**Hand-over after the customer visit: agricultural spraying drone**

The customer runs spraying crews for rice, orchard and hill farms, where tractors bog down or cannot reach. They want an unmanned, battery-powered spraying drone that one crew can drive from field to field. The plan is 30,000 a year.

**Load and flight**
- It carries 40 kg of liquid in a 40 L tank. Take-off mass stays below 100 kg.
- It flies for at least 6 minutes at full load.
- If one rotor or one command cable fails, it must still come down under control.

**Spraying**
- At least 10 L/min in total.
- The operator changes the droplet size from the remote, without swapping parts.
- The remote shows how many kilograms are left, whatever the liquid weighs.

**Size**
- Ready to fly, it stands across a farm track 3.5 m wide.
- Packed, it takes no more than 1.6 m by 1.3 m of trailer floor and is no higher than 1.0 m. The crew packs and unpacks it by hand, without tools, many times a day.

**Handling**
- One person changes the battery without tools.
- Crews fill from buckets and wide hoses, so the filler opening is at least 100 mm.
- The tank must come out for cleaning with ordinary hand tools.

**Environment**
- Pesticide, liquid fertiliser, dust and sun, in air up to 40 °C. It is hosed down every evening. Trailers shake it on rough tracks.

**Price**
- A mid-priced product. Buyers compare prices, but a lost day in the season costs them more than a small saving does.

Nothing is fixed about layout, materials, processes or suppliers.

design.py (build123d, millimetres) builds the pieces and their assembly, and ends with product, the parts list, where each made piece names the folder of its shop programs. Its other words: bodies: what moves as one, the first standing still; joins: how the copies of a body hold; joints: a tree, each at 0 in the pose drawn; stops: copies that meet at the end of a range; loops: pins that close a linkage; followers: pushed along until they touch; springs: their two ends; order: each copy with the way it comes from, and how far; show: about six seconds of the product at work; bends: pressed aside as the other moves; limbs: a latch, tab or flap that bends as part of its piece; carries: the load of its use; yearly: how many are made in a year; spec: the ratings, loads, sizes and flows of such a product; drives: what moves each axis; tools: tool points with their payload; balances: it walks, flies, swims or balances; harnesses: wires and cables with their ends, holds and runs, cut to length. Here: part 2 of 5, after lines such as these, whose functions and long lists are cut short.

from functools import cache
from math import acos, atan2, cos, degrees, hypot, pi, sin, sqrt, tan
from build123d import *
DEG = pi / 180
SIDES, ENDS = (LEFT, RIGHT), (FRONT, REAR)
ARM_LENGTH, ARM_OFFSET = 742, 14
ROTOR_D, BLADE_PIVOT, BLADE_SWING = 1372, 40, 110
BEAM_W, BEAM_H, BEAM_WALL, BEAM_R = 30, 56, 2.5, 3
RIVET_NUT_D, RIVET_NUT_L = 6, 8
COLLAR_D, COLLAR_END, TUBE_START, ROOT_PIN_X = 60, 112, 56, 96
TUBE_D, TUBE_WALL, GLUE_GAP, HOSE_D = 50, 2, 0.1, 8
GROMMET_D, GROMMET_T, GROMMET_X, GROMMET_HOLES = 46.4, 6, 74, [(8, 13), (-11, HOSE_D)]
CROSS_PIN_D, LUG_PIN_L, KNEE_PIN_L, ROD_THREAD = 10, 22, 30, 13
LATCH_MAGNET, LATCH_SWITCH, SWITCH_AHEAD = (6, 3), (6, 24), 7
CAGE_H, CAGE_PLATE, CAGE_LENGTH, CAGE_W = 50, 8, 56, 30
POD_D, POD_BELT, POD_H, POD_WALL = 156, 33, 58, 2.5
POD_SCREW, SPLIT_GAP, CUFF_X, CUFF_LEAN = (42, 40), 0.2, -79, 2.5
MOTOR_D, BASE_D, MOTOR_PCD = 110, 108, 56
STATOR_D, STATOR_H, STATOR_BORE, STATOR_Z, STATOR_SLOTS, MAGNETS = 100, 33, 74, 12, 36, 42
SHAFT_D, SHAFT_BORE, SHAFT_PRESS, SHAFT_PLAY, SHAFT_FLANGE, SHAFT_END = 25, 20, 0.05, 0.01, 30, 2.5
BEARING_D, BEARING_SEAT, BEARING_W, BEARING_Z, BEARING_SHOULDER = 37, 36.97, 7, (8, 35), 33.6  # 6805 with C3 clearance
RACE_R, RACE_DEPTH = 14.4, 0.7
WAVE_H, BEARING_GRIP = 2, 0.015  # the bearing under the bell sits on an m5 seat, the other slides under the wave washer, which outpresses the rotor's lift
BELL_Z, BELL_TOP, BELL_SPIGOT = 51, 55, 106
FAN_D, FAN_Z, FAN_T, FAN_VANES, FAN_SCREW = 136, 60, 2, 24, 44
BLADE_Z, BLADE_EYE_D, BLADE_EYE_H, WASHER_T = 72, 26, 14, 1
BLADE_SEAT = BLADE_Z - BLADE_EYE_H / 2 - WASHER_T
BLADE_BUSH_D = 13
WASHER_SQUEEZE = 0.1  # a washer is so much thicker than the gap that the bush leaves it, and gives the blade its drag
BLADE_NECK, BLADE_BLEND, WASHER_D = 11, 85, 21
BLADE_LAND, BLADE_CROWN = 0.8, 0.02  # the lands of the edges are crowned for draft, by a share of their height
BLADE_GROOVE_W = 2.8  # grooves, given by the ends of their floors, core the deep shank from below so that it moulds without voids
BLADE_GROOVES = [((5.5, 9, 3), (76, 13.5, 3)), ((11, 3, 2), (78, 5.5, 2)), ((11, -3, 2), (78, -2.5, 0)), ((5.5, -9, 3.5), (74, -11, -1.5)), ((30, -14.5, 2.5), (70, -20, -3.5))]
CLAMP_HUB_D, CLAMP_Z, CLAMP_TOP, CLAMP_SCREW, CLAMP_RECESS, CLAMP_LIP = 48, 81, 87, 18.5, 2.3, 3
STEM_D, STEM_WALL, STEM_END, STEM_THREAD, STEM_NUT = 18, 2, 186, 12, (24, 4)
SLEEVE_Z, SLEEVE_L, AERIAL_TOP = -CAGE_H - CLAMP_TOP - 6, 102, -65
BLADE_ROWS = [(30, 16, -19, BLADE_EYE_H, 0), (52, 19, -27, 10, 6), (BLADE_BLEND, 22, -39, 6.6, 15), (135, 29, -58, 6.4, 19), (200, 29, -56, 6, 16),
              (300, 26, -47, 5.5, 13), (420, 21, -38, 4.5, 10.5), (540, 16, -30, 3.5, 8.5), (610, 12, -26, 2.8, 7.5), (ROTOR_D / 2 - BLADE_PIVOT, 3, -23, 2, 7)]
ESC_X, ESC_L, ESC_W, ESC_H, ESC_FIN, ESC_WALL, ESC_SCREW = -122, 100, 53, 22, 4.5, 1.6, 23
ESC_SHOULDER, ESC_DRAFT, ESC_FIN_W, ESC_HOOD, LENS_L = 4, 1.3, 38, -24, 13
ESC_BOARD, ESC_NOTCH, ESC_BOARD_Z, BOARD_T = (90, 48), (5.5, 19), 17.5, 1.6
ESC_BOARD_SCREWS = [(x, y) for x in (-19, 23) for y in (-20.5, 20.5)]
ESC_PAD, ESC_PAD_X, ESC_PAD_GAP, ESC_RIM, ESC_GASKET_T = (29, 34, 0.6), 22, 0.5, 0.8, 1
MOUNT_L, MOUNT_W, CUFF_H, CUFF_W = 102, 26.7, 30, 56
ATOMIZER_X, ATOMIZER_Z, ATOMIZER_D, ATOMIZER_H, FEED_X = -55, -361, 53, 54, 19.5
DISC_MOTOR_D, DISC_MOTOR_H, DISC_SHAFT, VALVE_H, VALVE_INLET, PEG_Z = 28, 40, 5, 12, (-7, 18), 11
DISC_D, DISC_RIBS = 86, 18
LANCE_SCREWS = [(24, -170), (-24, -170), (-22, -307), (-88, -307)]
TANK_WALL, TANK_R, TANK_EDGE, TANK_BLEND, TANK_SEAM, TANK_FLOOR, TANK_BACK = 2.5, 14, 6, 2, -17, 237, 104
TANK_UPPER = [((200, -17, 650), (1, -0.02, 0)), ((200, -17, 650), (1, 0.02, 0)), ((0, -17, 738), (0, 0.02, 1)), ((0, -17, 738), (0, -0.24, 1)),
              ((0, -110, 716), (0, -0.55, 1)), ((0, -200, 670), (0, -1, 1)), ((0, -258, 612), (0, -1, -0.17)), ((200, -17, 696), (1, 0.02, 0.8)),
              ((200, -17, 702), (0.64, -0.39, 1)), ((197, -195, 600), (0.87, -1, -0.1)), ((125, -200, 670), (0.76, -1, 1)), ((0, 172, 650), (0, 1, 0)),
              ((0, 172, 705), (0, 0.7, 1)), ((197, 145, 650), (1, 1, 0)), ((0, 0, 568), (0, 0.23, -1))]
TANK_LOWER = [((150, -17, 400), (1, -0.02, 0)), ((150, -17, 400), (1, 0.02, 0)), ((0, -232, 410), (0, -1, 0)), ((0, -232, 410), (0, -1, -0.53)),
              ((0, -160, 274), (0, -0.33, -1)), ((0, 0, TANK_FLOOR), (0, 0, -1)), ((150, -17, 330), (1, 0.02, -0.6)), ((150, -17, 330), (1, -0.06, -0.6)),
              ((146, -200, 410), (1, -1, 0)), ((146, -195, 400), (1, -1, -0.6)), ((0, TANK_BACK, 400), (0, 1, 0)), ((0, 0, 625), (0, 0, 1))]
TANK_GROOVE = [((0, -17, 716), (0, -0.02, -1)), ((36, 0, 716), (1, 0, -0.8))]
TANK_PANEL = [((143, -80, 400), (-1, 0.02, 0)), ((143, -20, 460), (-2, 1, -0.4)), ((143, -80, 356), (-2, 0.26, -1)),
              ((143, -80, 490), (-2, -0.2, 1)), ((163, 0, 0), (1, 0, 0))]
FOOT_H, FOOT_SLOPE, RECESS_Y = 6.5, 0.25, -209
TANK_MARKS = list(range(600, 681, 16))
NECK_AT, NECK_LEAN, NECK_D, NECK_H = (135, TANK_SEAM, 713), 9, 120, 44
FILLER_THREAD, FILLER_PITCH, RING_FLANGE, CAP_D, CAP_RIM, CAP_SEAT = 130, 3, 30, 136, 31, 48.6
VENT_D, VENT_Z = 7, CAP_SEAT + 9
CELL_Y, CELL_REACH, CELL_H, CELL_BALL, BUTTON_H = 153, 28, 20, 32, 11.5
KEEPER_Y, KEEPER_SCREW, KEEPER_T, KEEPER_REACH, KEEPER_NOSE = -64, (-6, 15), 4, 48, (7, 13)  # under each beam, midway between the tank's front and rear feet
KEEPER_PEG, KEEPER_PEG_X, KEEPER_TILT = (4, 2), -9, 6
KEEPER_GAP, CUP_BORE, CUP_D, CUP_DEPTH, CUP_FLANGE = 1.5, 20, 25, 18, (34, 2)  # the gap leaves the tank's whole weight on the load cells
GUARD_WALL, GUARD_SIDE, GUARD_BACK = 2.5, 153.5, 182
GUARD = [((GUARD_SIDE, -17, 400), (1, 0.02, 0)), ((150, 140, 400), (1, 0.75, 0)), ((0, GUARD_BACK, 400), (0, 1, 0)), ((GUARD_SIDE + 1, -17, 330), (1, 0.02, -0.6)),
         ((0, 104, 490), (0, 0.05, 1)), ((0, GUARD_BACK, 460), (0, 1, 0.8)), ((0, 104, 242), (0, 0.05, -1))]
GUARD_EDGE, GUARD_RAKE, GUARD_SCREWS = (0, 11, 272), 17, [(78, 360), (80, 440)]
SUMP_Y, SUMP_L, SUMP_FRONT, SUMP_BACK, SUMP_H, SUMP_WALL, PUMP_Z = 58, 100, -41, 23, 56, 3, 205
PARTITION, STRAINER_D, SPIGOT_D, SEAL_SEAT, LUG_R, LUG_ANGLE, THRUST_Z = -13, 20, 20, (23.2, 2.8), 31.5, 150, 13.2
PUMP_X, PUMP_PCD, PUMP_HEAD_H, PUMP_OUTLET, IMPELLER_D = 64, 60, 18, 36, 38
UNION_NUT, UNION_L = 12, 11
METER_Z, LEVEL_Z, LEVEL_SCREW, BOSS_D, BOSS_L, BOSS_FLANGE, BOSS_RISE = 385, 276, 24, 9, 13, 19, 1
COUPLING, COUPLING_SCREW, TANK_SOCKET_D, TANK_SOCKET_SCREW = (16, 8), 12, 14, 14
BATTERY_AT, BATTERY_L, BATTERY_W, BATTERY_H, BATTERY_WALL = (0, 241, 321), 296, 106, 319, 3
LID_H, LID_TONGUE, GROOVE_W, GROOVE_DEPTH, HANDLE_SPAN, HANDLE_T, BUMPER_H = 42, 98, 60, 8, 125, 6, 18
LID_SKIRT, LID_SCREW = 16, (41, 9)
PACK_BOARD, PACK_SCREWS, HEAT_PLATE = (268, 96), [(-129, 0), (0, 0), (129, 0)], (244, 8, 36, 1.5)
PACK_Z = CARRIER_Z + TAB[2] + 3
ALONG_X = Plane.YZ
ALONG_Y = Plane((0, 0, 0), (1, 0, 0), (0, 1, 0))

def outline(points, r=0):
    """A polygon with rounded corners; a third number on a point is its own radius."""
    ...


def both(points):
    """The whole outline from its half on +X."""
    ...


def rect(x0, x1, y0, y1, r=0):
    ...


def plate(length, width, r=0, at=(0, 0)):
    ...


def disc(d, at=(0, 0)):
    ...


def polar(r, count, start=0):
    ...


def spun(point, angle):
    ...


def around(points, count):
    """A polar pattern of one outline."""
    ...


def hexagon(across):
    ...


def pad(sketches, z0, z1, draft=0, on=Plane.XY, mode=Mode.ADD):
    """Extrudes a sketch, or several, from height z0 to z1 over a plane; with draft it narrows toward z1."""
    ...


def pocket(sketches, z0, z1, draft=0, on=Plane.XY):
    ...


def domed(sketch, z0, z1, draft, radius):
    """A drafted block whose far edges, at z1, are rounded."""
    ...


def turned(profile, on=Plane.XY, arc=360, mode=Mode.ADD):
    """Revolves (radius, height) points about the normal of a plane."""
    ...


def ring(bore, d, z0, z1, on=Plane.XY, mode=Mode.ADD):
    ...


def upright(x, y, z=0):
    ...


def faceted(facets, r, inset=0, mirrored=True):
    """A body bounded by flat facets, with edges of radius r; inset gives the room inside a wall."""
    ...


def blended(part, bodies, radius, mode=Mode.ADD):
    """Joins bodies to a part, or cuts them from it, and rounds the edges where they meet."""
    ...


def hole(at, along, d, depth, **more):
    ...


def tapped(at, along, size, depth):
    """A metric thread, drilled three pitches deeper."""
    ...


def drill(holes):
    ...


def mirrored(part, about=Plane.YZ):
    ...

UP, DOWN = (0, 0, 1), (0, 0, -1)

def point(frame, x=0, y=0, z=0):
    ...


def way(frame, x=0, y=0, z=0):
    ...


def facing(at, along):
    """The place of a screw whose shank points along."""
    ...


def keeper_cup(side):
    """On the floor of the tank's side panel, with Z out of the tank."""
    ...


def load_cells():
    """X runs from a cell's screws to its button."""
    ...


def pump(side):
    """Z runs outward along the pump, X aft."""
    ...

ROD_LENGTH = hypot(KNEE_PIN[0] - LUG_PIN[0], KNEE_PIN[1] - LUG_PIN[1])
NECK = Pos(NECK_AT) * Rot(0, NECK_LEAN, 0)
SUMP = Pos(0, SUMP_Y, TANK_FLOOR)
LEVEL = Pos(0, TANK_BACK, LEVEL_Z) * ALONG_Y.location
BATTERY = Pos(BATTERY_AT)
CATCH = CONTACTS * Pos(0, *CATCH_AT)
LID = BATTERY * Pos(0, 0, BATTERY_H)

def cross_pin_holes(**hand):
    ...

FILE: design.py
def make_cross_pin(length):
    """The short pin in the lug is tapped right-handed, the long one in the knee left-handed."""
    with BuildPart() as part:
        pad(disc(CROSS_PIN_D), -length / 2, length / 2)
        drill(cross_pin_holes())
    return part.part


def make_latch_switch():
    """Its back follows the tube's bore."""
    bore, (width, length) = TUBE_D - 2 * TUBE_WALL, LATCH_SWITCH
    with BuildPart() as part:
        pad(disc(bore - 0.1), 0, length)
        pad(rect(bore / 2 - 5, bore, -width / 2, width / 2), 0, length, mode=Mode.INTERSECT)
    return part.part


def make_latch_rod():
    with BuildPart() as part:
        pad(disc(5), -4, ROD_LENGTH + 4, on=ALONG_X)
        pad(hexagon(6), ROD_THREAD, ROD_LENGTH - ROD_THREAD, on=ALONG_X)
    return part.part


def make_arm_grommet():
    with BuildPart() as part:
        pad(disc(GROMMET_D), 0, GROMMET_T)
        pocket([disc(d, (0, y)) for y, d in GROMMET_HOLES], 0, GROMMET_T)
    return part.part


def make_arm_tube(cant):
    """Drawn at the pod; the pin holes at the root are turned by the pod's cant, one for each side."""
    with BuildPart() as part:
        ring(TUBE_D - 2 * TUBE_WALL, TUBE_D, TUBE_START - ARM_LENGTH, CAGE_LENGTH / 2, ALONG_X)
        pocket(disc(5.2), -30, 30, on=ALONG_Y)
        pocket(disc(24), -30, 0)
        for s in (1, -1):
            pocket(disc(5.2), 0, 30, on=Plane((ROOT_PIN_X - ARM_LENGTH, 0, 0), z_dir=(0, s * cos(cant * DEG), -sin(cant * DEG))))
    return part.part


# ---------------------------------------------------------------- motor pod

def cage_section():
    under, r = CAGE_H - CAGE_PLATE, TUBE_D / 2 + GLUE_GAP
    with BuildSketch() as sketch:
        add(outline(both([(CAGE_W, CAGE_H, 1), (CAGE_W, under - 2, 3), (24, 20, 6), (CAGE_W, 7, 3), (CAGE_W, -7, 3), (24, -20, 6), (CAGE_W, 2 - under, 3), (CAGE_W, -CAGE_H, 1)])))
        Circle(r, mode=Mode.SUBTRACT)
        for s in (1, -1):
            add(outline(both([(26.5, s * under, 2), (20, s * 20, 2), (9, s * 28.5, 14)])), mode=Mode.SUBTRACT)
    return sketch.sketch


def cage_holes():
    holes = [tapped((x, y, s * CAGE_H), (0, 0, -s), 5, 10) for s in (1, -1) for x, y in polar(MOTOR_PCD / 2, 4, 45)]
    holes += [tapped((0, s * CAGE_W, 0), (0, -s, 0), 5, 7) for s in (1, -1)]
    holes += [hole((x, CAGE_W, s * 33), (0, -1, 0), 14, 2 * CAGE_W) for s in (1, -1) for x in (-13, 13)]
    return holes + [hole((0, 0, -CAGE_H), UP, STEM_D - 1, 30, tap=STEM_D, pitch=1, tap_depth=CAGE_PLATE + 2)]


def make_motor_cage():
    with BuildPart() as part:
        pad(cage_section(), -CAGE_LENGTH / 2, CAGE_LENGTH / 2, on=ALONG_X)
        drill(cage_holes())
    return part.part


def pod_cuff(inset=0):
    """The sleeve over the controllers' ends; its face leans toward the pod."""
    block = domed(rect(inset, 49, inset - CUFF_H, CUFF_H - inset, 6 - inset), -1, CUFF_W - inset, 0.8, 4.5 - inset)
    return block.moved(Pos(CUFF_X, 0) * Rot(0, 0, -CUFF_LEAN) * ALONG_Y.location)


def pod_openings():
    """Room for the controllers and both motors."""
    with BuildPart() as part:
        pad(rect(-95, -68, 2.3 - CUFF_H, CUFF_H - 2.3, 2), 0, MOUNT_W + ESC_H + 1, 0.8, ALONG_Y)
        add(pod_cuff(), mode=Mode.INTERSECT)
        for s in (1, -1):
            pad(disc(BASE_D - 0.3), s * (CAGE_H - 1), s * 100)
    return part.part


def make_pod_cover():
    """One half; its twin is the same piece turned over."""
    r, neck, w = POD_D / 2, BASE_D / 2 - 0.15, POD_WALL
    z = POD_SCREW[1]
    with BuildPart() as part:
        turned([(0, -POD_H - 3), (neck + 3, -POD_H), (r, -POD_BELT, 8), (r, POD_BELT, 8), (neck + 3, POD_H), (0, POD_H + 3)], arc=180)
        add(pod_cuff())
        skin = part.part
        turned([(0, w - POD_H - 3), (neck + 2, w - POD_H), (r - w, 1 - POD_BELT, 6), (r - w, POD_BELT - 1, 6), (neck + 2, POD_H - w), (0, POD_H - w + 3)], mode=Mode.SUBTRACT)
        add(pod_cuff(2), mode=Mode.SUBTRACT)
        for x, s in [(a * POD_SCREW[0], b) for a in (1, -1) for b in (1, -1)]:
            add(skin & Solid.make_cone(6.5, 8, 70, Plane((x, 0, s * z), z_dir=(0, 1, 0))))
            pocket(disc(11, (x, -s * z)), 70, 3 if s > 0 else 9, 1, ALONG_Y)
            pocket(disc(4.5 if s > 0 else 3.3, (x, -s * z)), 0, 10, on=ALONG_Y)
        add(pod_openings(), mode=Mode.SUBTRACT)
        split(bisect_by=ALONG_Y.offset(SPLIT_GAP), keep=Keep.TOP)
    return part.part


def make_motor_base(machined=True):
    r, seat, top = BASE_D / 2, STATOR_BORE / 2 - 0.03, STATOR_Z + STATOR_H
    bore, shoulder, lip, low, high = BEARING_SEAT / 2, BEARING_SHOULDER / 2, BEARING_Z[1] + BEARING_W, BEARING_Z[0] + BEARING_W, BEARING_Z[1]
    inside = ([(bore + 0.5, lip + 0.5), (bore, lip), (bore, high), (shoulder, high), (shoulder, low), (bore, low), (bore, 0.5), (bore + 0.5, 0)] if machined else
              [(bore - 0.3, lip + 0.5), (bore - 0.7, high + 0.4), (shoulder - 0.9, high + 0.4), (shoulder - 0.3, low - 0.4), (bore - 0.8, low - 0.4), (bore - 0.3, 0)])
    outside = [(39, STATOR_Z), (seat, STATOR_Z), (seat, top - 0.5), (seat - 0.5, top)] if machined else [(39, STATOR_Z + 0.4), (seat + 0.9, STATOR_Z + 0.4), (seat + 0.3, top)]
    with BuildPart() as part:
        turned([*inside, (r, 0), (r - 0.2, 8), (r - 2.2, 8), (r - 2.5, 3), (39.3, 3), *outside, (34.3, top), (33.2, 3), (22.3, 3), (21.3, lip + 0.5)])
        pocket([outline([spun(p, angle) for p in ((40, -9), (50.5, -9), (50.5, 9), (40, 9))], 4) for angle in range(0, 360, 45)], 3, 0, 3)
        pocket([disc(5.8, at) for at in polar(MOTOR_PCD / 2, 4, 45)], 3, 0, 3)
    return part.part


def make_stator():
    top = STATOR_Z + STATOR_H
    with BuildPart() as part:
        with BuildSketch(Plane.XY.offset(STATOR_Z)):
            Circle(STATOR_D / 2)
            Circle(STATOR_BORE / 2, mode=Mode.SUBTRACT)
            with PolarLocations(STATOR_D / 2, STATOR_SLOTS, 180 / STATOR_SLOTS):
                Rectangle(3, 2, mode=Mode.SUBTRACT)
        extrude(amount=STATOR_H)
        pad(around([(40.5, -3.2), (48, -3.8), (48, 3.8), (40.5, 3.2)], STATOR_SLOTS), STATOR_Z - 3, top + 3)  # coils
    return part.part


def make_magnet_ring():
    with BuildPart() as part:
        ring(BELL_SPIGOT, MOTOR_D, STATOR_Z - 1, BELL_Z)
        pad(around([(STATOR_D / 2 + 0.6, -3.2), (BELL_SPIGOT / 2 + 0.5, -3.2), (BELL_SPIGOT / 2 + 0.5, 3.2), (STATOR_D / 2 + 0.6, 3.2)], MAGNETS), STATOR_Z, STATOR_Z + STATOR_H)
    return part.part


def bell_holes():
    holes = [tapped((s * BLADE_PIVOT, 0, BLADE_SEAT), DOWN, 8, 16) for s in (1, -1)]
    return holes + [h for s in (1, -1) for h in (tapped((0, s * CLAMP_SCREW, BELL_TOP), DOWN, 4, 11), tapped((0, s * FAN_SCREW, FAN_Z), DOWN, 3, 11))]


def make_motor_bell(machined=True):
    r, spigot, nose, seat = MOTOR_D / 2, BELL_SPIGOT / 2 - 0.03, BEARING_Z[1] + BEARING_W, BLADE_SEAT + (0 if machined else 0.4)
    bore = [(SHAFT_D / 2, BELL_TOP), (SHAFT_D / 2, nose)] if machined else [(SHAFT_D / 2 - 0.3, BELL_TOP), (SHAFT_D / 2 - 0.9, nose)]
    rim = [(spigot - 0.4, 48.5), (spigot, 48.9), (spigot, BELL_Z)] if machined else [(spigot + 0.3, 48.5), (spigot + 0.5, BELL_Z)]
    with BuildPart() as part:
        turned([*bore, (14.2, nose), (14.5, 47), (21.7, 47), (22, BELL_Z), (49.7, BELL_Z), (50, 48.5), *rim, (r, BELL_Z), (r - 0.2, BELL_TOP)])
        pad([disc(20, at) for at in polar(BLADE_PIVOT, 2)], BELL_TOP, seat, 2)
        pad([disc(8, at) for at in polar(FAN_SCREW, 2, 90)], BELL_TOP, FAN_Z, 3)
        pocket([disc(6.2, at) for at in polar(BLADE_PIVOT, 2)], seat, BELL_Z, 2.5)
        window = [(22.5, 6, 2), (36, 12, 8), (46.5, 13, 3), (38, 38, 40), (6, 48, 3), (5, 22.5, 2), (17.5, 17.5, 20)]  # the motor's screws are reached through these
        pocket([outline([(a * x, b * y, r) for x, y, r in window]) for a in (1, -1) for b in (1, -1)], BELL_TOP, BELL_Z, 3)
        if machined:
            drill(bell_holes())
    return part.part


def shaft_profile():
    """From the circlip's end to the flange."""
    r, tight, seat = (SHAFT_D - SHAFT_PLAY) / 2, (SHAFT_D + BEARING_GRIP) / 2, (SHAFT_D + SHAFT_PRESS) / 2
    groove, low, high = BEARING_Z[0] - WAVE_H + 0.1, BEARING_Z[1], BEARING_Z[1] + BEARING_W
    return [(r - 0.5, SHAFT_END), (r, SHAFT_END + 0.5), (r, groove - 1.3), (r - 0.55, groove - 1.3), (r - 0.55, groove), (r, groove), (r, low - 1), (tight, low - 0.5), (tight, high),
            (seat, high + 1), (seat, BELL_TOP), (SHAFT_FLANGE / 2, BELL_TOP), (SHAFT_FLANGE / 2, BELL_TOP + 2)]


def make_motor_shaft():
    with BuildPart() as part:
        turned([(SHAFT_BORE / 2, SHAFT_END), *shaft_profile(), (SHAFT_BORE / 2, BELL_TOP + 2)])
    return part.part


def make_ring(bore, d, height):
    with BuildPart() as part:
        ring(bore, d, 0, height)
    return part.part


def make_bearing_cap():
    """Its bore centres a lower motor on the stem."""
    with BuildPart() as part:
        turned([(STEM_D / 2 + 0.05, 0), (BEARING_D / 2 - 0.1, 0), (BEARING_D / 2 - 0.25, BEARING_Z[0]), (17.1, BEARING_Z[0]), (17, 1.8), (STEM_D / 2 + 0.1, 1.8)])
    return part.part


def make_inner_ring():
    """With the deep groove in which the balls run."""
    r, w = SHAFT_D / 2, BEARING_W
    with BuildPart() as part:
        turned([(r, 0), (RACE_R, 0), *raceway(RACE_R), (RACE_R, w), (r, w)])
    return part.part


def raceway(r):
    return [(r, 2), (r - RACE_DEPTH, 3), (r - RACE_DEPTH, BEARING_W - 3), (r, BEARING_W - 2)]


def make_outer_ring():  # both seals and the row of balls are drawn as one with it
    r, w, lip = BEARING_D / 2, BEARING_W, RACE_R + 0.15
    with BuildPart() as part:
        turned([(lip, 0.4), (16.8, 0.4), (16.8, 0), (r, 0), (r, w), (16.8, w), (16.8, w - 0.4), (lip, w - 0.4), *raceway(lip)[::-1]])
    return part.part


def make_circlip():
    """DIN 471, 25 x 1.2."""
    with BuildPart() as part:
        pad([disc(28.6, (-0.65, 0)), rect(11, 15.7, -5, 5, 1.5)], 0, 1.2)
        pocket([disc(SHAFT_D - 1.1), rect(0, 20, -1, 1), disc(2, (13.6, 3)), disc(2, (13.6, -3))], 0, 1.2)
    return part.part


def make_fan_disc():
    r, top = FAN_D / 2, FAN_Z + FAN_T
    with BuildPart() as part:
        turned([(25, FAN_Z), (r, FAN_Z), (r - 0.3, top, 1), (25.2, top)])
        pad(around([(53, -0.8), (r - 0.6, -0.8), (r - 0.6, 0.8), (53, 0.8)], FAN_VANES), FAN_Z, BELL_TOP + 0.2, 1.5)
        pocket([*[disc(21, at) for at in polar(BLADE_PIVOT, 2)], *[disc(3.4, at) for at in polar(FAN_SCREW, 2, 90)]], FAN_Z, top)
    return part.part


def make_blade_clamp(machined=True):
    r, seat, stock = CLAMP_HUB_D / 2, BLADE_Z + BLADE_EYE_H / 2 + WASHER_T, 0 if machined else 1
    with BuildPart() as part:
        bone = outline(both([(0, -37, 26), (23, -14, 10), (BLADE_PIVOT + 14, -14, 13.5), (BLADE_PIVOT + 14, 14, 13.5), (23, 14, 10), (0, 37, 26)]))
        pad(bone, CLAMP_Z, CLAMP_TOP, 5)
        fillet(part.edges().group_by(Axis.Z)[-1], 2)
        turned([(0, CLAMP_Z), (r, CLAMP_Z), (r - 1.5, BELL_TOP - 1, 2), (0, BELL_TOP - 1)])
        pad([disc(24, at) for at in polar(BLADE_PIVOT, 2)], CLAMP_Z, seat - stock, 5)
        if machined:
            pocket([disc(SHAFT_BORE), *[disc(8.2, at) for at in polar(BLADE_PIVOT, 2)], *[disc(4.5, at) for at in polar(CLAMP_SCREW, 2, 90)]], BELL_TOP, CLAMP_TOP)
            pocket(disc(SHAFT_BORE + 1), BELL_TOP, CLAMP_TOP - CLAMP_LIP)
            pocket(disc(SHAFT_FLANGE + 0.15), BELL_TOP, BELL_TOP + CLAMP_RECESS)
            split(bisect_by=Plane.XY.offset(BELL_TOP), keep=Keep.TOP)
    return part.part


def make_hub_cap():
    r, barb = SHAFT_BORE / 2, -CLAMP_LIP - 0.1
    with BuildPart() as part:
        turned([(0, 2), (14, 2, 1), (14.5, 0), (r, 0), (r - 0.05, barb), (r + 0.4, barb), (r - 0.3, -7), (8.4, -7), (8.2, 0), (0, 0)])
    return part.part


def make_blade_washer():
    return make_ring(BLADE_BUSH_D + 0.2, WASHER_D, WASHER_T + WASHER_SQUEEZE)


def blade_section(x, lead, trail, thick, pitch):
    """An aerofoil with a land on both edges; toward the eye the lands grow into the flanks of the shank."""
    stations, shank = (0, 0.03, 0.12, 0.3, 0.55, 0.8, 1), BLADE_ROWS[0][0]
    land = BLADE_LAND + (thick - BLADE_LAND) * min(max(BLADE_BLEND - x, 0) / (BLADE_BLEND - shank), 1) ** 3
    fullness = [f ** min(max(x - 15, 0) / 120, 1) for f in (0, 0.42, 0.8, 1, 0.82, 0.42, 0)]
    upper, crown = 0.5 + min(x - shank, 100) / 300, BLADE_CROWN * land
    over_chord = lambda y, z: Vector(x, y, y * tan(pitch * DEG) + z)
    skin = lambda share, z: [over_chord(lead - crown + (trail - lead + 2 * crown) * t, z + share * (thick - land) * f) for t, f in zip(stations, fullness)]
    back, belly = skin(upper, land / 2), skin(upper - 1, -land / 2)
    edges = [Edge.make_spline(side, parameters=[t**0.75 for t in stations]) for side in (back, belly)]
    return Face(Wire([edges[0], Edge.make_three_point_arc(back[-1], over_chord(trail, 0), belly[-1]), edges[1], Edge.make_three_point_arc(belly[0], over_chord(lead, 0), back[0])]))


def blade_groove(start, end):
    start, end = Vector(start), Vector(end)
    with BuildSketch() as slot:
        SlotCenterPoint(tuple((start + end) / 2)[:2], (end.X, end.Y), BLADE_GROOVE_W)
    floor = Plane(start, z_dir=(end - start).cross(Vector(UP)).cross(end - start))
    core = pad(slot.sketch, -BLADE_EYE_H / 2 - 1, BLADE_EYE_H / 2, 0.6, mode=Mode.PRIVATE).solid().split(floor, Keep.BOTTOM)
    return core.fillet(1, core.faces().sort_by(Axis.Z)[-1].edges())


@cache
def make_blade():
    """Turns anticlockwise, seen from above. The shank keeps the eye's full height, and tapers into the aerofoil without a step."""
    r, h, (shank, lead, trail, *_) = BLADE_EYE_D / 2, BLADE_EYE_H / 2, BLADE_ROWS[0]
    flat = r - BLADE_CROWN * BLADE_EYE_H
    with BuildPart() as part:
        with BuildSketch(ALONG_X) as half:
            with BuildLine():
                Polyline((flat, h), (0, h), (0, -h), (flat, -h))
                ThreePointArc((flat, -h), (r, 0), (flat, h))
            make_face()
        revolve(half.sketch, Axis.Z, 180)
        extrude(half.sketch, BLADE_NECK)
        mirror(about=Plane.XZ)
        for s in SIDES:  # a drafted flat on the eye's tail takes the gate
            split(bisect_by=Plane((0.25 - r, 0, 0), z_dir=(1, 0, s * 0.01)), keep=Keep.TOP)
        loft([blade_section(BLADE_NECK + (shank - BLADE_NECK) * t, r + (lead - r) * t**2, -r + (trail + r) * t**2, BLADE_EYE_H, 0) for t in (0, 0.5, 1)])
        loft([blade_section(*row) for row in BLADE_ROWS])
        add([blade_groove(*ends) for ends in BLADE_GROOVES], mode=Mode.SUBTRACT)
        pocket(disc(BLADE_BUSH_D + 0.2), -BLADE_EYE_H, BLADE_EYE_H)
    return part.part


def make_clockwise_blade():
    return mirrored(make_blade(), Plane.XZ)


def mount_section():
    with BuildSketch() as sketch:
        RectangleRounded(2 * MOUNT_W, 2 * MOUNT_W, 0.6)
        Circle(TUBE_D / 2 + GLUE_GAP, mode=Mode.SUBTRACT)
        for a in (1, -1):
            for b in (1, -1):
                add(outline([(a * 20.7, b * 25), (a * 11, b * 25), (a * 20.7, b * 17.5)], 1), mode=Mode.SUBTRACT)
    return sketch.sketch


def mount_holes():
    """The controllers' threads, and six holes on top: the outer ones air the corner channels, the middle ones take the glue."""
    top = [hole((x, y, MOUNT_W), DOWN, 6, 2.2) for x in (14, 32) for y in (-17, 0, 17)]
    return top + [tapped((0, a * MOUNT_W, b * ESC_SCREW), (0, -a, 0), 3, 7.5) for a in (1, -1) for b in (1, -1)]


def make_controller_mount():
    with BuildPart() as part:
        pad(mount_section(), ESC_L / 2 - MOUNT_L, ESC_L / 2, on=ALONG_X)
        drill(mount_holes())
    return part.part


def controller_holes():
    lamps = [hole((-ESC_L / 2, y, 12), (1, 0, 0), 6, 3) for y in (-9, 0, 9)]
    screws = [hole((0, s * ESC_SCREW, ESC_H), DOWN, 3.2, ESC_H) for s in (1, -1)]
    return lamps + screws + [tapped((*at, ESC_BOARD_Z), UP, 2.5, 5.5) for at in ESC_BOARD_SCREWS]


def shouldered(plan, z0, z1, draft, radius):
    """A drafted block whose two long top edges are rounded."""
    block = pad(plan, z0, z1, draft, mode=Mode.PRIVATE).solid()
    return block.fillet(radius, block.edges().filter_by(Axis.X).group_by(Axis.Z)[-1])


def make_controller_case(drilled=True):
    """No higher than the mount, with round shoulders and low fins: a slim neck between the lamp and the pod."""
    half, w, top = ESC_L / 2, ESC_WALL, ESC_H + ESC_FIN
    crown = outline(both([(ESC_FIN_W / 2, ESC_H - 1), (ESC_FIN_W / 2 - 5, top + 1)]))
    with BuildPart() as part:
        pad([plate(2.4, ESC_W, 0, (x, 0)) for x in range(-19, 46, 6)], ESC_H - 1, top, 2)
        pad(crown, -half, half, on=ALONG_X, mode=Mode.INTERSECT)
        add(shouldered(plate(ESC_L, ESC_W), ESC_RIM, ESC_H, ESC_DRAFT, ESC_SHOULDER))
        add(shouldered(rect(0.8 - half, ESC_HOOD, -21, 21), ESC_H, top, 2, 3))  # hood over the coil
        add(room := shouldered(plate(ESC_L - 4, ESC_W - 2 * w), ESC_RIM, ESC_H - w, ESC_DRAFT, ESC_SHOULDER - w), mode=Mode.SUBTRACT)
        pocket(rect(3 - half, ESC_HOOD - 2, -19, 19, 1.5), ESC_H - w, top - 2, 3)
        pad(plate(ESC_PAD[0] + 1, ESC_PAD[1] + 3, 2, (ESC_PAD_X, 0)), ESC_H - w, ESC_BOARD_Z + ESC_PAD_GAP, 5)  # takes the heat of the bridge
        for end in (ESC_BOARD_Z, top):
            pad([disc(5.6, at) for at in ESC_BOARD_SCREWS], ESC_H - 1, end, 3)
        for s in (1, -1):  # posts and seats for the two screws
            add(room & pad(rect(-4.7, 4.7, s * 19.5, s * 30, 2), ESC_H, ESC_RIM, ESC_DRAFT, mode=Mode.PRIVATE))
            pad(rect(-4.4, 4.4, s * 21, s * 26.05), ESC_H - ESC_SHOULDER, ESC_H, ESC_DRAFT)
        pocket(rect(half - 5, half + 5, -23.5, 23.5), 0, 19, 1.5)  # socket
        if drilled:
            drill(controller_holes())
    return part.part


def controller_gasket_window():
    x, y = ESC_L / 2 - 3, ESC_W / 2 - 3
    return both([(5, -19.5, 1), (5, -y, 1), (x, -y, 1), (x, y, 1), (5, y, 1), (5, 19.5, 1)])


def make_controller_gasket():
    with BuildPart() as part:
        pad(plate(ESC_L, ESC_W, 1), 0, ESC_GASKET_T)
        pocket([outline(controller_gasket_window()), *[disc(3.2, at) for at in polar(ESC_SCREW, 2, 90)]], 0, ESC_GASKET_T)
    return part.part


def make_controller_lens():
    """Drawn on the end of the case, with Z along the arm toward the body."""
    with BuildPart() as part:
        for w, mode in ((0, Mode.ADD), (2, Mode.SUBTRACT)):
            add(domed(rect(ESC_RIM + 0.2 + w, ESC_H + 1 - w, w - ESC_W / 2, ESC_W / 2 - w, 7 - w), 0, LENS_L - w, 4, 5 - w), mode=mode)
    return part.part


def make_controller_socket():
    """Supply, phases and signals in one sealed header."""
    with BuildPart() as part:
        pad(rect(ESC_L / 2 - 5, ESC_L / 2 + 2, -22.9, 22.9), ESC_RIM, 18.9)
        pad(rect(ESC_L / 2 - 11.5, ESC_L / 2 - 5, -22.9, 22.9), 6, ESC_BOARD_Z - BOARD_T)
    return part.part


def make_slab(length, width, height, r=0):
    with BuildPart() as part:
        pad(plate(length, width, r), 0, height)
    return part.part


def make_board(size, screws=(), pins=(), screw_hole=3.2, notch=None):
    with BuildPart() as part:
        pad(plate(*size, 2), 0, BOARD_T)
        pocket([*[disc(screw_hole, at) for at in screws], *[disc(d, (x, y)) for x, y, d in pins]], 0, BOARD_T)
        if notch:
            pocket([rect(-notch[0], notch[0], s * notch[1], s * size[1], 1) for s in (1, -1)], 0, BOARD_T)
    return part.part

def make_stem():
    """The fixed tube through a lower motor, M18 x 1 at its top."""
    with BuildPart() as part:
        ring(STEM_D - 2 * STEM_WALL, STEM_D, 0, STEM_END - CAGE_H + STEM_THREAD)
        pocket(disc(4.2, (0, -PEG_Z)), -STEM_D, STEM_D, on=ALONG_Y)
    return part.part


def make_stem_nut():
    with BuildPart() as part:
        pad(hexagon(STEM_NUT[0]), 0, STEM_NUT[1])
        pocket(disc(STEM_D), 0, STEM_NUT[1])
    return part.part


def make_antenna_sleeve():
    r, grip, floor = STEM_D / 2, STEM_END + SLEEVE_Z, 2 - SLEEVE_L
    with BuildPart() as part:
        turned([(r + 0.45, 0), (r + 4, 0), (r + 2.4, -8), (r + 1.8, -grip), (6.5, AERIAL_TOP), (5.5, -SLEEVE_L, 5), (0, -SLEEVE_L), (0, floor), (3.6, floor, 3),
                (4.6, AERIAL_TOP), (r - 1, -grip), (r + 0.03, -grip)])
    return part.part


def make_aerial():
    with BuildPart() as part:
        turned([(0, AERIAL_TOP), (4.56, AERIAL_TOP), (3.7, AERIAL_TOP - 30), (0, AERIAL_TOP - 30)])
    return part.part


# ---------------------------------------------------------------- lance and atomizer

def lance_ends():
    return -CAGE_H - CLAMP_TOP - 8, ATOMIZER_Z + ATOMIZER_H


def lance_mouths():
    """The bores that grip the stem and the atomizer."""
    top, rim = lance_ends()
    with BuildPart() as part:
        pad(disc(STEM_D), top - 5, top + 40)
        pad(disc(ATOMIZER_D - 3, (ATOMIZER_X, 0)), rim, rim - 50)
    return part.part


def make_lance(screw_hole=2.4):
    """The half on +Y: a collar on the stem, a slanting strut and the hood over the valve."""
    top, rim = lance_ends()
    a, b = Vector(0, 0, -STEM_END + 2), Vector(ATOMIZER_X + 10, 0, rim + 12)
    strut, hood, r = Plane(a, (0, -1, 0), b - a), upright(ATOMIZER_X, 0), ATOMIZER_D / 2
    with BuildPart() as part:
        turned([(0, top + 2), (16, top), (20, top - 6), (20, -STEM_END - 6), (0, -STEM_END - 16)])
        pad(disc(30), 0, (b - a).length, on=strut)
        turned([(0, rim + 32), (19, rim + 28), (r + 3.5, rim + 6), (r + 3.5, rim - 6), (0, rim - 9)], hood)
        pad([disc(9, (x, -z)) for x, z in LANCE_SCREWS], 0, 7, 2, ALONG_Y)
        turned([(0, top - 1.8), (15, top - 3, 2), (17.5, top - 7), (17.5, -STEM_END + 13, 1.3), (STEM_D / 2, -STEM_END + 12.5),
                (STEM_D / 2, -STEM_END + 10), (17.5, -STEM_END + 9.5, 1.3), (17.5, -STEM_END - 4.5, 2), (0, -STEM_END - 13)], mode=Mode.SUBTRACT)
        pocket(disc(25), 0, (b - a).length, on=strut)
        turned([(0, rim + 29.5), (17.5, rim + 25.8), (r + 1, rim + 5), (r + 1, rim - 3), (r - 4, rim - 3.4), (0, rim - 3.4)], hood, mode=Mode.SUBTRACT)
        add(lance_mouths(), mode=Mode.SUBTRACT)
        pad(disc(4.2, (0, STEM_END - PEG_Z)), 18.5, STEM_D / 2 - STEM_WALL, 0.6, ALONG_Y)  # peg in the stem
        pocket([disc(screw_hole, (x, -z)) for x, z in LANCE_SCREWS], 0, 7, on=ALONG_Y)
        split(bisect_by=ALONG_Y.offset(SPLIT_GAP), keep=Keep.TOP)
    return part.part


def make_lance_cap():
    return mirrored(make_lance(3.2), Plane.XZ)


def housing_holes():
    return [hole((FEED_X, 0, ATOMIZER_H), DOWN, 5.8, 10, ream=6)]


def make_atomizer_housing(drilled=True):
    r, h = ATOMIZER_D / 2, ATOMIZER_H
    with BuildPart() as part:
        turned([(3.2, 0), (r - 2.4, 0, 2), (r - 1.5, h - 3), (r + 0.8, h - 3), (r + 0.9, h), (r - 3.9, h), (r - 4.8, 2.5, 1.3), (3.2, 2.5)])
        pad(rect(FEED_X - 5, r - 3, -5, 5, 2), 2.5, h, 0.6)
        pad(disc(7.4, (FEED_X, 0)), 2, -4, 2)  # spout
        pocket(disc(5.7, (FEED_X, 0)), h, -4, 0.6)
        pocket([disc(3.4, at) for at in polar(8, 2, 90)], 0, 2.5)
        if drilled:
            drill(housing_holes())
    return part.part


def make_spray_disc():
    """The lower layer, with ribs that are notched at their ends."""
    r = DISC_D / 2
    with BuildPart() as part:
        turned([(0, 0), (r, 0), (r - 0.2, 2), (4.7, 2), (4.5, 9), (0, 9)])
        pad(around([(26, -0.7), (r - 6, -0.7), (r - 6, 0.7), (26, 0.7)], DISC_RIBS), 2, 5, 2)
        pad(around([(r - 4, -0.7), (r - 1, -0.7), (r - 1, 0.7), (r - 4, 0.7)], DISC_RIBS), 2, 5, 2)
        pocket(flatted(DISC_SHAFT + 0.1), 2, 9)
        pocket(disc(2.7), 0, 2)
    return part.part


def flatted(d):
    with BuildSketch() as sketch:
        Circle(d / 2)
        add(rect(d / 2 - 0.5, d, -d, d), mode=Mode.SUBTRACT)
    return sketch.sketch


def make_disc_cover():
    with BuildPart() as part:
        turned([(24.5, 0), (DISC_D / 2, 0), (DISC_D / 2 - 0.2, 1.5), (24.7, 2.8)])
    return part.part


def make_atomizer_motor():
    with BuildPart() as part:
        pad(disc(DISC_MOTOR_D), 0, DISC_MOTOR_H)
        pocket(disc(DISC_SHAFT + 0.1), 0, 26)
        pocket([disc(3, at) for at in polar(8, 2, 90)], 0, 7)
    return part.part


def make_atomizer_shaft():
    with BuildPart() as part:
        pad(disc(DISC_SHAFT), -4, 26)
        pad(flatted(DISC_SHAFT), -4, -11.5)
        pocket(disc(2.5), -11.5, -5.5)
    return part.part


def make_valve():
    x, top = VALVE_INLET
    with BuildPart() as part:
        turned([(2, -8), (2.7, -8), (3.04, -6), (3.04, -5), (2.8, -5), (3.04, -3), (3.04, 0), (4.2, 0), (4.2, VALVE_H), (0, VALVE_H), (0, 6), (2, 6)])  # barbed outlet
        pad(rect(-25, -2, -7, 7, 2), 0.5, VALVE_H)  # coil
        ring(5, UNION_NUT - 1, VALVE_H, top, upright(x, 0))  # union nut
    return part.part


# ---------------------------------------------------------------- tank and pumps

def tank_rests():
    return [point(cell, CELL_REACH, 0, CELL_BALL) + (0, 0, BUTTON_H) for cell in load_cells()]


def foot_face():
    return Plane((0, 0, FOOT_H), (1, 0, 0), (0, -FOOT_SLOPE, 1))


def make_tank_foot():
    """A level cup for a rear load cell's button."""
    with BuildPart() as part:
        pad(plate(30, 32, 5), 12, -4, 1)
        split(bisect_by=foot_face(), keep=Keep.BOTTOM)
        pocket([plate(10.5, 26, 2, (s * 6.8, 0)) for s in SIDES], 12, 2, 1)
        pocket(disc(26), -4, 0, 8)
    return part.part


def make_front_foot():
    """Spreads the front load cell's push to the side walls of the tank's recess."""
    with BuildPart() as part:
        pad(plate(56, 31, 5), FOOT_H, 0, 1)
        pad(disc(30), 0, -4, 2)
        pocket([plate(23.5, 7, 1.5, (s * 13, y)) for s in SIDES for y in (-9.2, 0, 9.2)], FOOT_H, 3, 1)
        pocket(disc(26), -4, 0, 8)
    return part.part


def tank_body(inset=0):
    """The tank's outside, or the room inside its wall."""
    front, rear, _ = tank_rests()
    hollow = lambda facets, mirrored=True: faceted(facets, 8, -inset, mirrored)
    notch = hollow([((154, 92, 0), (-1, -0.02, 0)), ((0, 92, rear.Z), (0, -1, 0.3)), (tuple(rear + (0, 0, FOOT_H)), (0, -FOOT_SLOPE, 1))], False)
    recess = hollow([((36, RECESS_Y, 0), (1, 0.2, 0)), ((0, RECESS_Y, 0), (0, 1, 0)), ((0, 0, front.Z + FOOT_H), (0, 0, 1))])
    panel = hollow(TANK_PANEL, False)
    with BuildPart() as part:
        add(faceted(TANK_UPPER, TANK_R, inset))
        add([hollow(TANK_GROOVE), notch, notch.mirror(Plane.YZ)], mode=Mode.SUBTRACT)
        fillet(part.edges(Select.NEW), TANK_EDGE - inset)
        add(faceted(TANK_LOWER, TANK_R, inset))
        fillet(part.edges(Select.NEW), TANK_BLEND + inset)
        add([recess, panel, panel.mirror(Plane.YZ)], mode=Mode.SUBTRACT)
        fillet(part.edges(Select.NEW), TANK_EDGE - inset)
        pad(disc(NECK_D - 2 * inset), -35, NECK_H + inset, on=Plane(NECK))
        fillet(part.edges(Select.NEW), TANK_BLEND + inset)
        for k, z in enumerate(TANK_MARKS * (not inset)):
            pad(plate(3, 1.6, 0, (TANK_UPPER[0][0][0] - 0.5, -z)), TANK_SEAM, TANK_SEAM + (26, 16)[k % 2], 0.8, ALONG_Y)
    return part.part


def tank_holes():
    holes = [hole((x, SUMP_Y + (SUMP_FRONT + PARTITION) / 2, TANK_FLOOR), UP, 18, 6) for x in (-20, 20)]
    holes += [hole(point(keeper_cup(s)), way(keeper_cup(s), z=-1), CUP_D, 6) for s in SIDES]
    return holes + [hole(point(p), way(p, z=-1), BOSS_D, 6) for p in tank_bosses()]


def level_screws():
    return [LEVEL * Pos(s * LEVEL_SCREW, 0, BOSS_RISE + GUARD_WALL) for s in SIDES]


def tank_bosses():
    return [p * Pos(0, 0, -BOSS_RISE - GUARD_WALL) for p in guard_screws() + level_screws()]


def make_tank_boss():
    """A blind seat for a screw, spin-welded into the tank's wall."""
    r = BOSS_D / 2
    with BuildPart() as part:
        turned([(1.6, BOSS_RISE), (BOSS_FLANGE / 2 - 0.1, BOSS_RISE), (BOSS_FLANGE / 2, 0), (r, 0), (r - 0.05, -TANK_WALL), (r - 1, -BOSS_L), (0, -BOSS_L), (0, 2 - BOSS_L), (1.5, 2 - BOSS_L)])
    return part.part


def make_keeper_cup():
    """A blind pocket for a keeper's nose, spin-welded into the tank's wall."""
    r, bore, (flange, rise) = CUP_D / 2, CUP_BORE / 2, CUP_FLANGE
    with BuildPart() as part:
        turned([(bore + 0.05, rise, 0.8), (flange / 2 - 0.1, rise), (flange / 2, 0), (r, 0), (r - 0.05, -TANK_WALL), (r - 0.35, -CUP_DEPTH - TANK_WALL, 3.5), (0, -CUP_DEPTH - TANK_WALL),
                (0, -CUP_DEPTH), (bore - 0.25, -CUP_DEPTH, 1)])
    return part.part


def make_tank_keeper():
    """Its nose stands free in a cup of the tank, and catches it before a foot can leave its button."""
    (x, y), (width, depth), edge = KEEPER_SCREW, KEEPER_NOSE, BEAM_W / 2 - 1
    with BuildPart() as part:
        pad(outline([(-edge, -y - 7), (x + 7, -y - 7), (edge, -y + 3), (edge, y - 3), (x + 7, y + 7), (-edge, y + 7)], 4), 0, -KEEPER_T, 3)
        blended(part, domed(rect(2 - edge, KEEPER_REACH, -width / 2 - 0.3, width / 2 + 0.3, 3.5), 0, -depth, 1.5, 3), 1)
        pad(disc(KEEPER_PEG[0], (KEEPER_PEG_X, 0)), 0, KEEPER_PEG[1], 10)
        pocket([disc(4.5, (x, s * y)) for s in (1, -1)], -KEEPER_T, 0, -3)
    return part.part


def make_level_sensor():
    with BuildPart() as part:
        pad(plate(28, 28, 4), 0, 14)
        pad(plate(2 * LEVEL_SCREW + 12, 12, 5), BOSS_RISE, BOSS_RISE + GUARD_WALL)
        pocket([disc(4.5, at) for at in polar(LEVEL_SCREW, 2)], 0, BOSS_RISE + GUARD_WALL)
    return part.part


def make_tank():
    with BuildPart() as part:
        add(tank_body())
        add(tank_body(TANK_WALL), mode=Mode.SUBTRACT)
        drill(tank_holes())
    return part.part


def make_neck_ring(machined=True):
    r, crest, top = NECK_D / 2, FILLER_THREAD / 2, NECK_H + 3
    thread = [(r + 3, RING_FLANGE), (r + 3, RING_FLANGE + 6), (crest, RING_FLANGE + 6), (crest, top)] if machined else [(crest + 0.4, RING_FLANGE), (crest + 0.2, top)]
    with BuildPart() as part:  # the thread is cut, not moulded
        turned([(r + 0.45, RING_FLANGE + 1), (r + 2.5, RING_FLANGE - 3), (r + 8, RING_FLANGE - 3), (r + 7.9, RING_FLANGE), *thread, (r - 4, top), (r - 4, NECK_H), (r + 0.25, NECK_H)])
    return part.part


def make_filler_cap(machined=True):
    r, seat, bore = CAP_D / 2, CAP_SEAT, FILLER_THREAD / 2
    thread = [(bore, seat), (bore, CAP_RIM)] if machined else [(bore - 1.9, seat), (bore - 1.7, CAP_RIM)]
    with BuildPart() as part:
        turned([(VENT_D / 2, VENT_Z - 3), (12, VENT_Z - 3), (13, seat + 4), (50, seat + 4), (54, seat), *thread, (r, CAP_RIM), (r - 0.5, seat + 3, 2), (56, seat + 3), (52, seat + 7),
                (15, seat + 7), (14, VENT_Z), (VENT_D / 2, VENT_Z)])
        pad([outline([spun(p, angle) for p in ((r - 1.5, y - 1.8), (r + 4, y - 1.5), (r + 4, y + 1.5), (r - 1.5, y + 1.8))], 1)
             for angle in range(45, 360, 90) for y in (-3, 3)], CAP_RIM, seat + 2, 1.5)
        pad([outline([spun(p, angle) for p in ((55, -2), (r - 2, -2), (r - 2, 2), (55, 2))], 1) for angle in range(45, 360, 90)], seat + 2, seat + 11, 2)
        pad([outline([spun(p, angle) for p in ((13.5, -1.1), (57, -1.1), (57, 1.1), (13.5, 1.1))]) for angle in range(45, 360, 90)], seat + 4.5, seat + 8.5, 2)  # ribs
    return part.part


def make_vent_valve():
    """Lets air in as the tank empties, and no liquid out."""
    r = VENT_D / 2 + 0.2
    with BuildPart() as part:
        turned([(2.5, 1), (5.5, 1), (5.5, 0), (r, 0), (r, -3), (r + 0.6, -3), (1.5, -12), (0, -12), (0, -11.5), (2.5, -3)])
    return part.part


def make_cap_gasket():
    return make_ring(NECK_D - 8, FILLER_THREAD + 0.2, 2)


def guard_screws():
    (x, seam, _), (_, slope, _) = GUARD[0]
    return [facing((s * (x - slope * (y - seam)), y, z), (-s, -slope, 0)) for s in SIDES for y, z in GUARD_SCREWS]


def guard_edge():
    return Plane(GUARD_EDGE, (1, 0, 0), (0, cos(GUARD_RAKE * DEG), -sin(GUARD_RAKE * DEG)))


def guard_holes():
    return [hole(point(p), way(p, z=-1), 4.5, 4) for p in guard_screws()]


def guard_notches():
    """Room for the tank above and below, and the hose ways."""
    with BuildPart() as part:
        pad([rect(-220, 220, -600, -445), rect(-220, 220, -277, -140)], -20, 108, 4, ALONG_Y)
        pad([rect(-137, 137, -580, -468, 7), rect(-98, 98, -260, -160, 7)], 100, 156, 4, ALONG_Y)
    return part.part


def make_splash_guard(drilled=True):
    with BuildPart() as part:
        add(faceted(GUARD, 10))
        for s in SIDES:
            for z in (345, 395):  # beads
                add(Solid.make_cone(3, 1.5, 140, Plane((s * (GUARD_SIDE - 1), 0, z), z_dir=(-s * 0.02, 1, 0))))
        add(faceted(GUARD, 10, GUARD_WALL), mode=Mode.SUBTRACT)
        split(bisect_by=guard_edge(), keep=Keep.TOP)
        pocket(plate(98, 88, 10, (0, -380)), GUARD_BACK, GUARD_BACK - 0.8, 30, ALONG_Y)
        add(guard_notches(), mode=Mode.SUBTRACT)
        pocket([disc(4.5, (x, -METER_Z)) for x in (-20, 20)], GUARD_BACK - 5, GUARD_BACK, on=ALONG_Y)
        if drilled:
            drill(guard_holes())
    return part.part


def pump_screws():
    return polar(PUMP_PCD / 2, 3, 60)


def pump_lugs():
    return [spun((LUG_R, 0), s * LUG_ANGLE) for s in (1, -1)]


def sump_holes():
    z = PUMP_Z - TANK_FLOOR
    return [hole((0, SUMP_BACK + 8, z), (0, -1, 0), 22.5, 19, tap=24, pitch=1.5, tap_depth=16), hole((0, PARTITION, z), (0, -1, 0), STRAINER_D + 0.25, 5)]


def make_sump(drilled=True):
    """The tank drains into the front chamber; the strainer leads through the partition into the rear one, from which both pumps draw."""
    z, x, w = PUMP_Z - TANK_FLOOR, SUMP_L / 2, SUMP_WALL
    with BuildPart() as part:
        pad(rect(-x, x, SUMP_FRONT, SUMP_BACK, 6), 0, -SUMP_H, 1)
        pad(rect(-x - 4, x + 4, SUMP_FRONT - 5, SUMP_BACK + 5, 8), 0, -w, 2)
        pad(disc(32, (0, -z)), SUMP_BACK - w, SUMP_BACK + 8, 1, ALONG_Y)
        for side in SIDES:
            port = Plane(SUMP.inverse() * pump(side))
            pad([disc(SPIGOT_D + 9), *[disc(8.6, at) for at in pump_lugs()]], x - PUMP_X - 2, 0, 1, port)
            pocket(disc(SPIGOT_D + 0.3), 0, -19, 0.55, port)
            pocket(disc(SEAL_SEAT[0]), 0, -SEAL_SEAT[1], on=port)
            pocket([disc(2.8, at) for at in pump_lugs()], 0, -12, 0.6, port)
        pocket([rect(w - x, x - w, *y, 2) for y in ((SUMP_FRONT + w, PARTITION - w), (PARTITION, SUMP_BACK - w))], 0, w - SUMP_H, 0.7)
        pocket(disc(22, (0, -z)), SUMP_BACK + 8, 10, 1, ALONG_Y)
        if drilled:
            drill(sump_holes())
    return part.part


def make_strainer():
    """M24 x 1.5, with a star grip."""
    with BuildPart() as part:
        pad(outline([p for a, b in zip(polar(23, 6), polar(16, 6, 30)) for p in (a, b)], 4), 0, 12)
        pad(disc(24), 0, -10)
        ring(STRAINER_D - 2, STRAINER_D, -10, -49)
        pocket(around([(5, -3), (12, -7), (12, 7), (5, 3)], 4), -14, -40)  # the mesh in these windows is not drawn
    return part.part


def pump_room():
    h = PUMP_HEAD_H
    with BuildPart() as part:
        turned([(0, -12), (7.5, -12), (7.7, 3), (21, 3), (21.2, h - 1.5), (24.05, h - 1.5), (24.1, h), (0, h)])
    return part.part


def outlet_holes():
    """M10 x 1, for the hose union."""
    return [hole((PUMP_OUTLET, 0, PUMP_HEAD_H / 2), (-1, 0, 0), 9, 11.5, tap=10, pitch=1, tap_depth=9.5)]


def make_pump_head(drilled=True):
    h, outlet = PUMP_HEAD_H, Plane((0, 0, PUMP_HEAD_H / 2), (0, 1, 0), (1, 0, 0))
    with BuildPart() as part:
        turned([(0, -12), (SPIGOT_D / 2 - 0.6, -12), (SPIGOT_D / 2 - 0.1, -10), (SPIGOT_D / 2, 0), (23.8, 0), (24.2, h - 4), (27, h - 4), (26.9, h), (0, h)])
        pad([*[disc(8.6, at) for at in pump_screws()], *[rect(22, 27.5, -1.5, 1.5).rotate(Axis.Z, a) for a in (60, 180, 300)], rect(21, 27.4, -5, 5)], h / 2, h, 1)
        turned([(0, 20), (7.5, 20), (7.5, PUMP_OUTLET), (0, PUMP_OUTLET)], outlet)
        webs = [rect(22, 28, -2, 2).rotate(Axis.Z, s * LUG_ANGLE) for s in (1, -1)]
        pad([*[disc(8.6, at) for at in pump_lugs()], *webs], h / 2, 0, 1)
        pad(webs, h / 2, h, 1)
        add(pump_room(), mode=Mode.SUBTRACT)
        pad(around([(2, -0.9), (8.5, -0.9), (8.5, 0.9), (2, 0.9)], 3), -12, 2, 0.6)  # a spider carries the spindle's front end
        pad(disc(6.4), -12, THRUST_Z, 0.6)
        pocket(disc(3.1), THRUST_Z - 3, THRUST_Z)
        pocket([disc(4, at) for at in pump_lugs()], h / 2, 0, 0.7)
        pocket(disc(5.6), PUMP_OUTLET, 18, 0.5, outlet)
        pocket([disc(2.8, at) for at in pump_screws()], h, h / 2, 0.7)
        if drilled:
            drill(outlet_holes())
    return part.part


def make_hose_union():
    """Its nut clamps the 8 x 5 hose on a nipple."""
    with BuildPart() as part:
        pad(disc(10), -8, UNION_L)
        pad(hexagon(UNION_NUT + 1), 0, 3)
        pad(hexagon(UNION_NUT), 4, UNION_L)
        pocket(disc(5), -8, UNION_L)
    return part.part


def make_pump_can():
    """The closed shell between the wet and the dry magnet."""
    with BuildPart() as part:
        turned([(0, 0), (27, 0), (26.9, 2.5), (13, 2.5, 1), (12.8, 22, 2), (4, 22, 1), (3.9, 26), (0, 26)])
        pad([disc(9, at) for at in pump_screws()], 0, 2.5, 1)
        add(domed(disc(23), 0, 20, 0.6, 1), mode=Mode.SUBTRACT)
        pocket(disc(3.1), 20, 24.5)
        pocket([disc(3.8, at) for at in pump_screws()], 0, 2.5)
    return part.part


def impeller_holes():
    return [hole((0, 0, 19.7), DOWN, 5.8, 25, ream=5.95)]


def make_impeller(drilled=True):
    with BuildPart() as part:
        turned([(2.7, -3), (IMPELLER_D / 2, -3), (IMPELLER_D / 2 - 0.1, -1), (7, -1), (6.9, 2), (5.02, 2), (4.85, 19.7), (2.48, 19.7)])
        pad(around([(6, -0.9), (18, -5), (18.4, -3.4), (6.4, 0.9)], 6), -3, -14, 1)
        if drilled:
            drill(impeller_holes())
    return part.part


def make_impeller_bush():
    with BuildPart() as part:
        turned([(1.53, -1), (3.5, -1), (3.5, 0), (3, 0), (3, 19), (1.53, 19)])
    return part.part


def make_pump_motor():
    with BuildPart() as part:
        turned([(19, 0), (26, 0), (26, 3), (23, 3), (23, 30), (0, 30), (0, 29), (19, 29)])
        pad([disc(9, at) for at in pump_screws()], 0, 3)
        pad(plate(46, 44, 10), 30, 74, 3)
        pocket([disc(3.8, at) for at in pump_screws()], 0, 3)
        pocket(disc(6.1), 29, 60)
    return part.part


def make_pump_rotor():
    with BuildPart() as part:
        turned([(13.6, 2), (18, 2), (18, 28), (3, 28), (3, 60), (0, 60), (0, 25), (13.6, 25)])
    return part.part


def make_o_ring(bore, cord):
    with BuildPart() as part:
        Torus((bore + cord) / 2, cord / 2)
    return part.part


def make_flow_meter():
    with BuildPart() as part:
        pad(rect(-80, 80, -44, 0, 5), -25, 25)
        pad([disc(10, (s * 66, -32)) for s in SIDES], -37, 37)
        for s in SIDES:
            for end in (1, -1):
                pad(hexagon(UNION_NUT), end * 28, end * 37, on=upright(s * 66, -32))
        pocket([disc(5.5, (s * 66, -32)) for s in SIDES], -37, 37)
        pocket([disc(4, (s * 20, 0)) for s in SIDES], -10, 0, on=ALONG_Y)
    return part.part


def make_tank_socket():
    with BuildPart() as part:
        pad(disc(TANK_SOCKET_D - 0.2), 0, -4)
        pad(plate(18, 2 * TANK_SOCKET_SCREW + 10, 4), 0, 2)
        pad(disc(14), 2, 11)
        pocket([disc(4.5, at) for at in polar(TANK_SOCKET_SCREW, 2, 90)], 0, 2)
    return part.part


def make_hose_coupling():
    """An elbow: in from -Y, out along Z."""
    reach, height = COUPLING
    inlet = Plane((0, 0, height), (1, 0, 0), (0, -1, 0))
    with BuildPart() as part:
        pad(plate(2 * COUPLING_SCREW + 10, 22, 2), 0, 2)
        pocket([disc(4.5, at) for at in polar(COUPLING_SCREW, 2)], 0, 2)
        pad(plate(13, 13, 1), 2, height + 6.5)
        for port in (inlet, Plane.XY.offset(height)):
            pad(disc(10), 0, reach, on=port)
            pad(hexagon(UNION_NUT - 1), reach - 7, reach, on=port)
        pocket(disc(5), -3, reach, on=inlet)
        pocket(disc(5.4), height - 3, height + reach)
    return part.part


def make_load_cell():
    with BuildPart() as part:
        pad(rect(-7, CELL_REACH + 12, -14, 14, 3), 0, CELL_H)
        pad(disc(9, (CELL_REACH, 0)), CELL_H, CELL_BALL)
        with Locations((CELL_REACH, 0, CELL_BALL)):
            Sphere(7)
        pocket([disc(4.5, (0, y)) for y in (-8, 8)], 0, CELL_H)
    return part.part


def make_load_button():
    """The rubber foot on a load cell's ball."""
    with BuildPart() as part:
        turned([(0, -3), (10, -3), (12, 4), (12, BUTTON_H, 1.5), (0, BUTTON_H)])
        Sphere(7, mode=Mode.SUBTRACT)
    return part.part


# ---------------------------------------------------------------- battery

def battery_outline(inset=0):
    x, y, g, d = BATTERY_L / 2 - inset, BATTERY_W / 2 - inset, GROOVE_W / 2 + inset, GROOVE_DEPTH
    return outline(both([(x, -y, 9 - inset), (x, -g - 3, 4.2), (x - d, -g, 1), (x - d, g, 1), (x, g + 3, 4.2), (x, y, 9 - inset)]))


def battery_vents():
    return [plate(4, 24, 0, (x + 8.5 * k, 35 - BATTERY_H)) for x in (-95, -35, 35, 95) for k in range(-2, 3)]


def lid_nuts():
    """The threads for the lid's screws, with Z out of the case's ends."""
    x = BATTERY_L / 2 - LID_SCREW[1] * tan(0.55 * DEG)
    return [facing((a * x, b * LID_SCREW[0], BATTERY_H - LID_SCREW[1]), (-a, 0, 0)) for a in SIDES for b in (1, -1)]


def case_holes():
    return [hole(point(p), way(p, z=-1), RIVET_NUT_D, 4) for p in lid_nuts()]


def make_battery_case(drilled=True):
    with BuildPart() as part:
        pad(battery_outline(), BATTERY_H, 0, 0.55)
        add(domed(battery_outline(BATTERY_WALL), BATTERY_H, BATTERY_WALL, 0.55, 0.8), mode=Mode.SUBTRACT)
        pocket(battery_vents(), -BATTERY_W, BATTERY_W, on=ALONG_Y)
        if drilled:
            drill(case_holes())
    return part.part


def heat_plates():
    z = PACK_Z + BOARD_T
    y = BATTERY_W / 2 - BATTERY_WALL - (BATTERY_H - z) * tan(0.55 * DEG)
    return [BATTERY * Rot(0, 0, turn) * Pos(0, -y, z) * Rot(0.55, 0, 0) for turn in (0, 180)]


def heat_plate_section():
    _, foot, height, wall = HEAT_PLATE
    return outline([(0, 0), (foot, 0), (foot, wall), (wall, wall), (wall, height), (0, height)])


def make_heat_plate():
    """Bonded behind the vents: it shuts them against spray, and gives the board's heat to the air."""
    with BuildPart() as part:
        pad(heat_plate_section(), -HEAT_PLATE[0] / 2, HEAT_PLATE[0] / 2, on=ALONG_X)
    return part.part


def make_battery_foot():
    """A tray under the case, raised into a bumper at each corner."""
    with BuildPart() as part:
        pad(plate(BATTERY_L + 2, BATTERY_W + 2, 10), -3, BUMPER_H, 1)
        pocket(plate(BATTERY_L - 4.9, BATTERY_W - 4.9, 6), BUMPER_H, 0, 1)
        pocket(plate(BATTERY_L - 56, 200), BUMPER_H, 0, 12)
        pocket([rect(s * (BATTERY_L / 2 - GROOVE_DEPTH), s * BATTERY_L, -GROOVE_W / 2, GROOVE_W / 2) for s in SIDES], BUMPER_H, -3, 0.7)
    return part.part


def lid_outline(inset=0):
    x, y = BATTERY_L / 2 + 2 - inset, BATTERY_W / 2 + 1 - inset
    return outline(both([(x, -y, 9 - inset), (x, y, 9 - inset), (66 - inset, y, 3), (56 - inset, LID_TONGUE - inset, 7 - inset)]))


def lid_holes():
    holes = [hole(point(p, z=4) - (0, 0, BATTERY_H), way(p, z=-1), 4.2, 5) for p in lid_nuts()]
    return holes + [hole(point(LID.inverse() * CATCH, s * 20), (-s, 0, 0), 2.8, 5, ream=2.98) for s in SIDES]
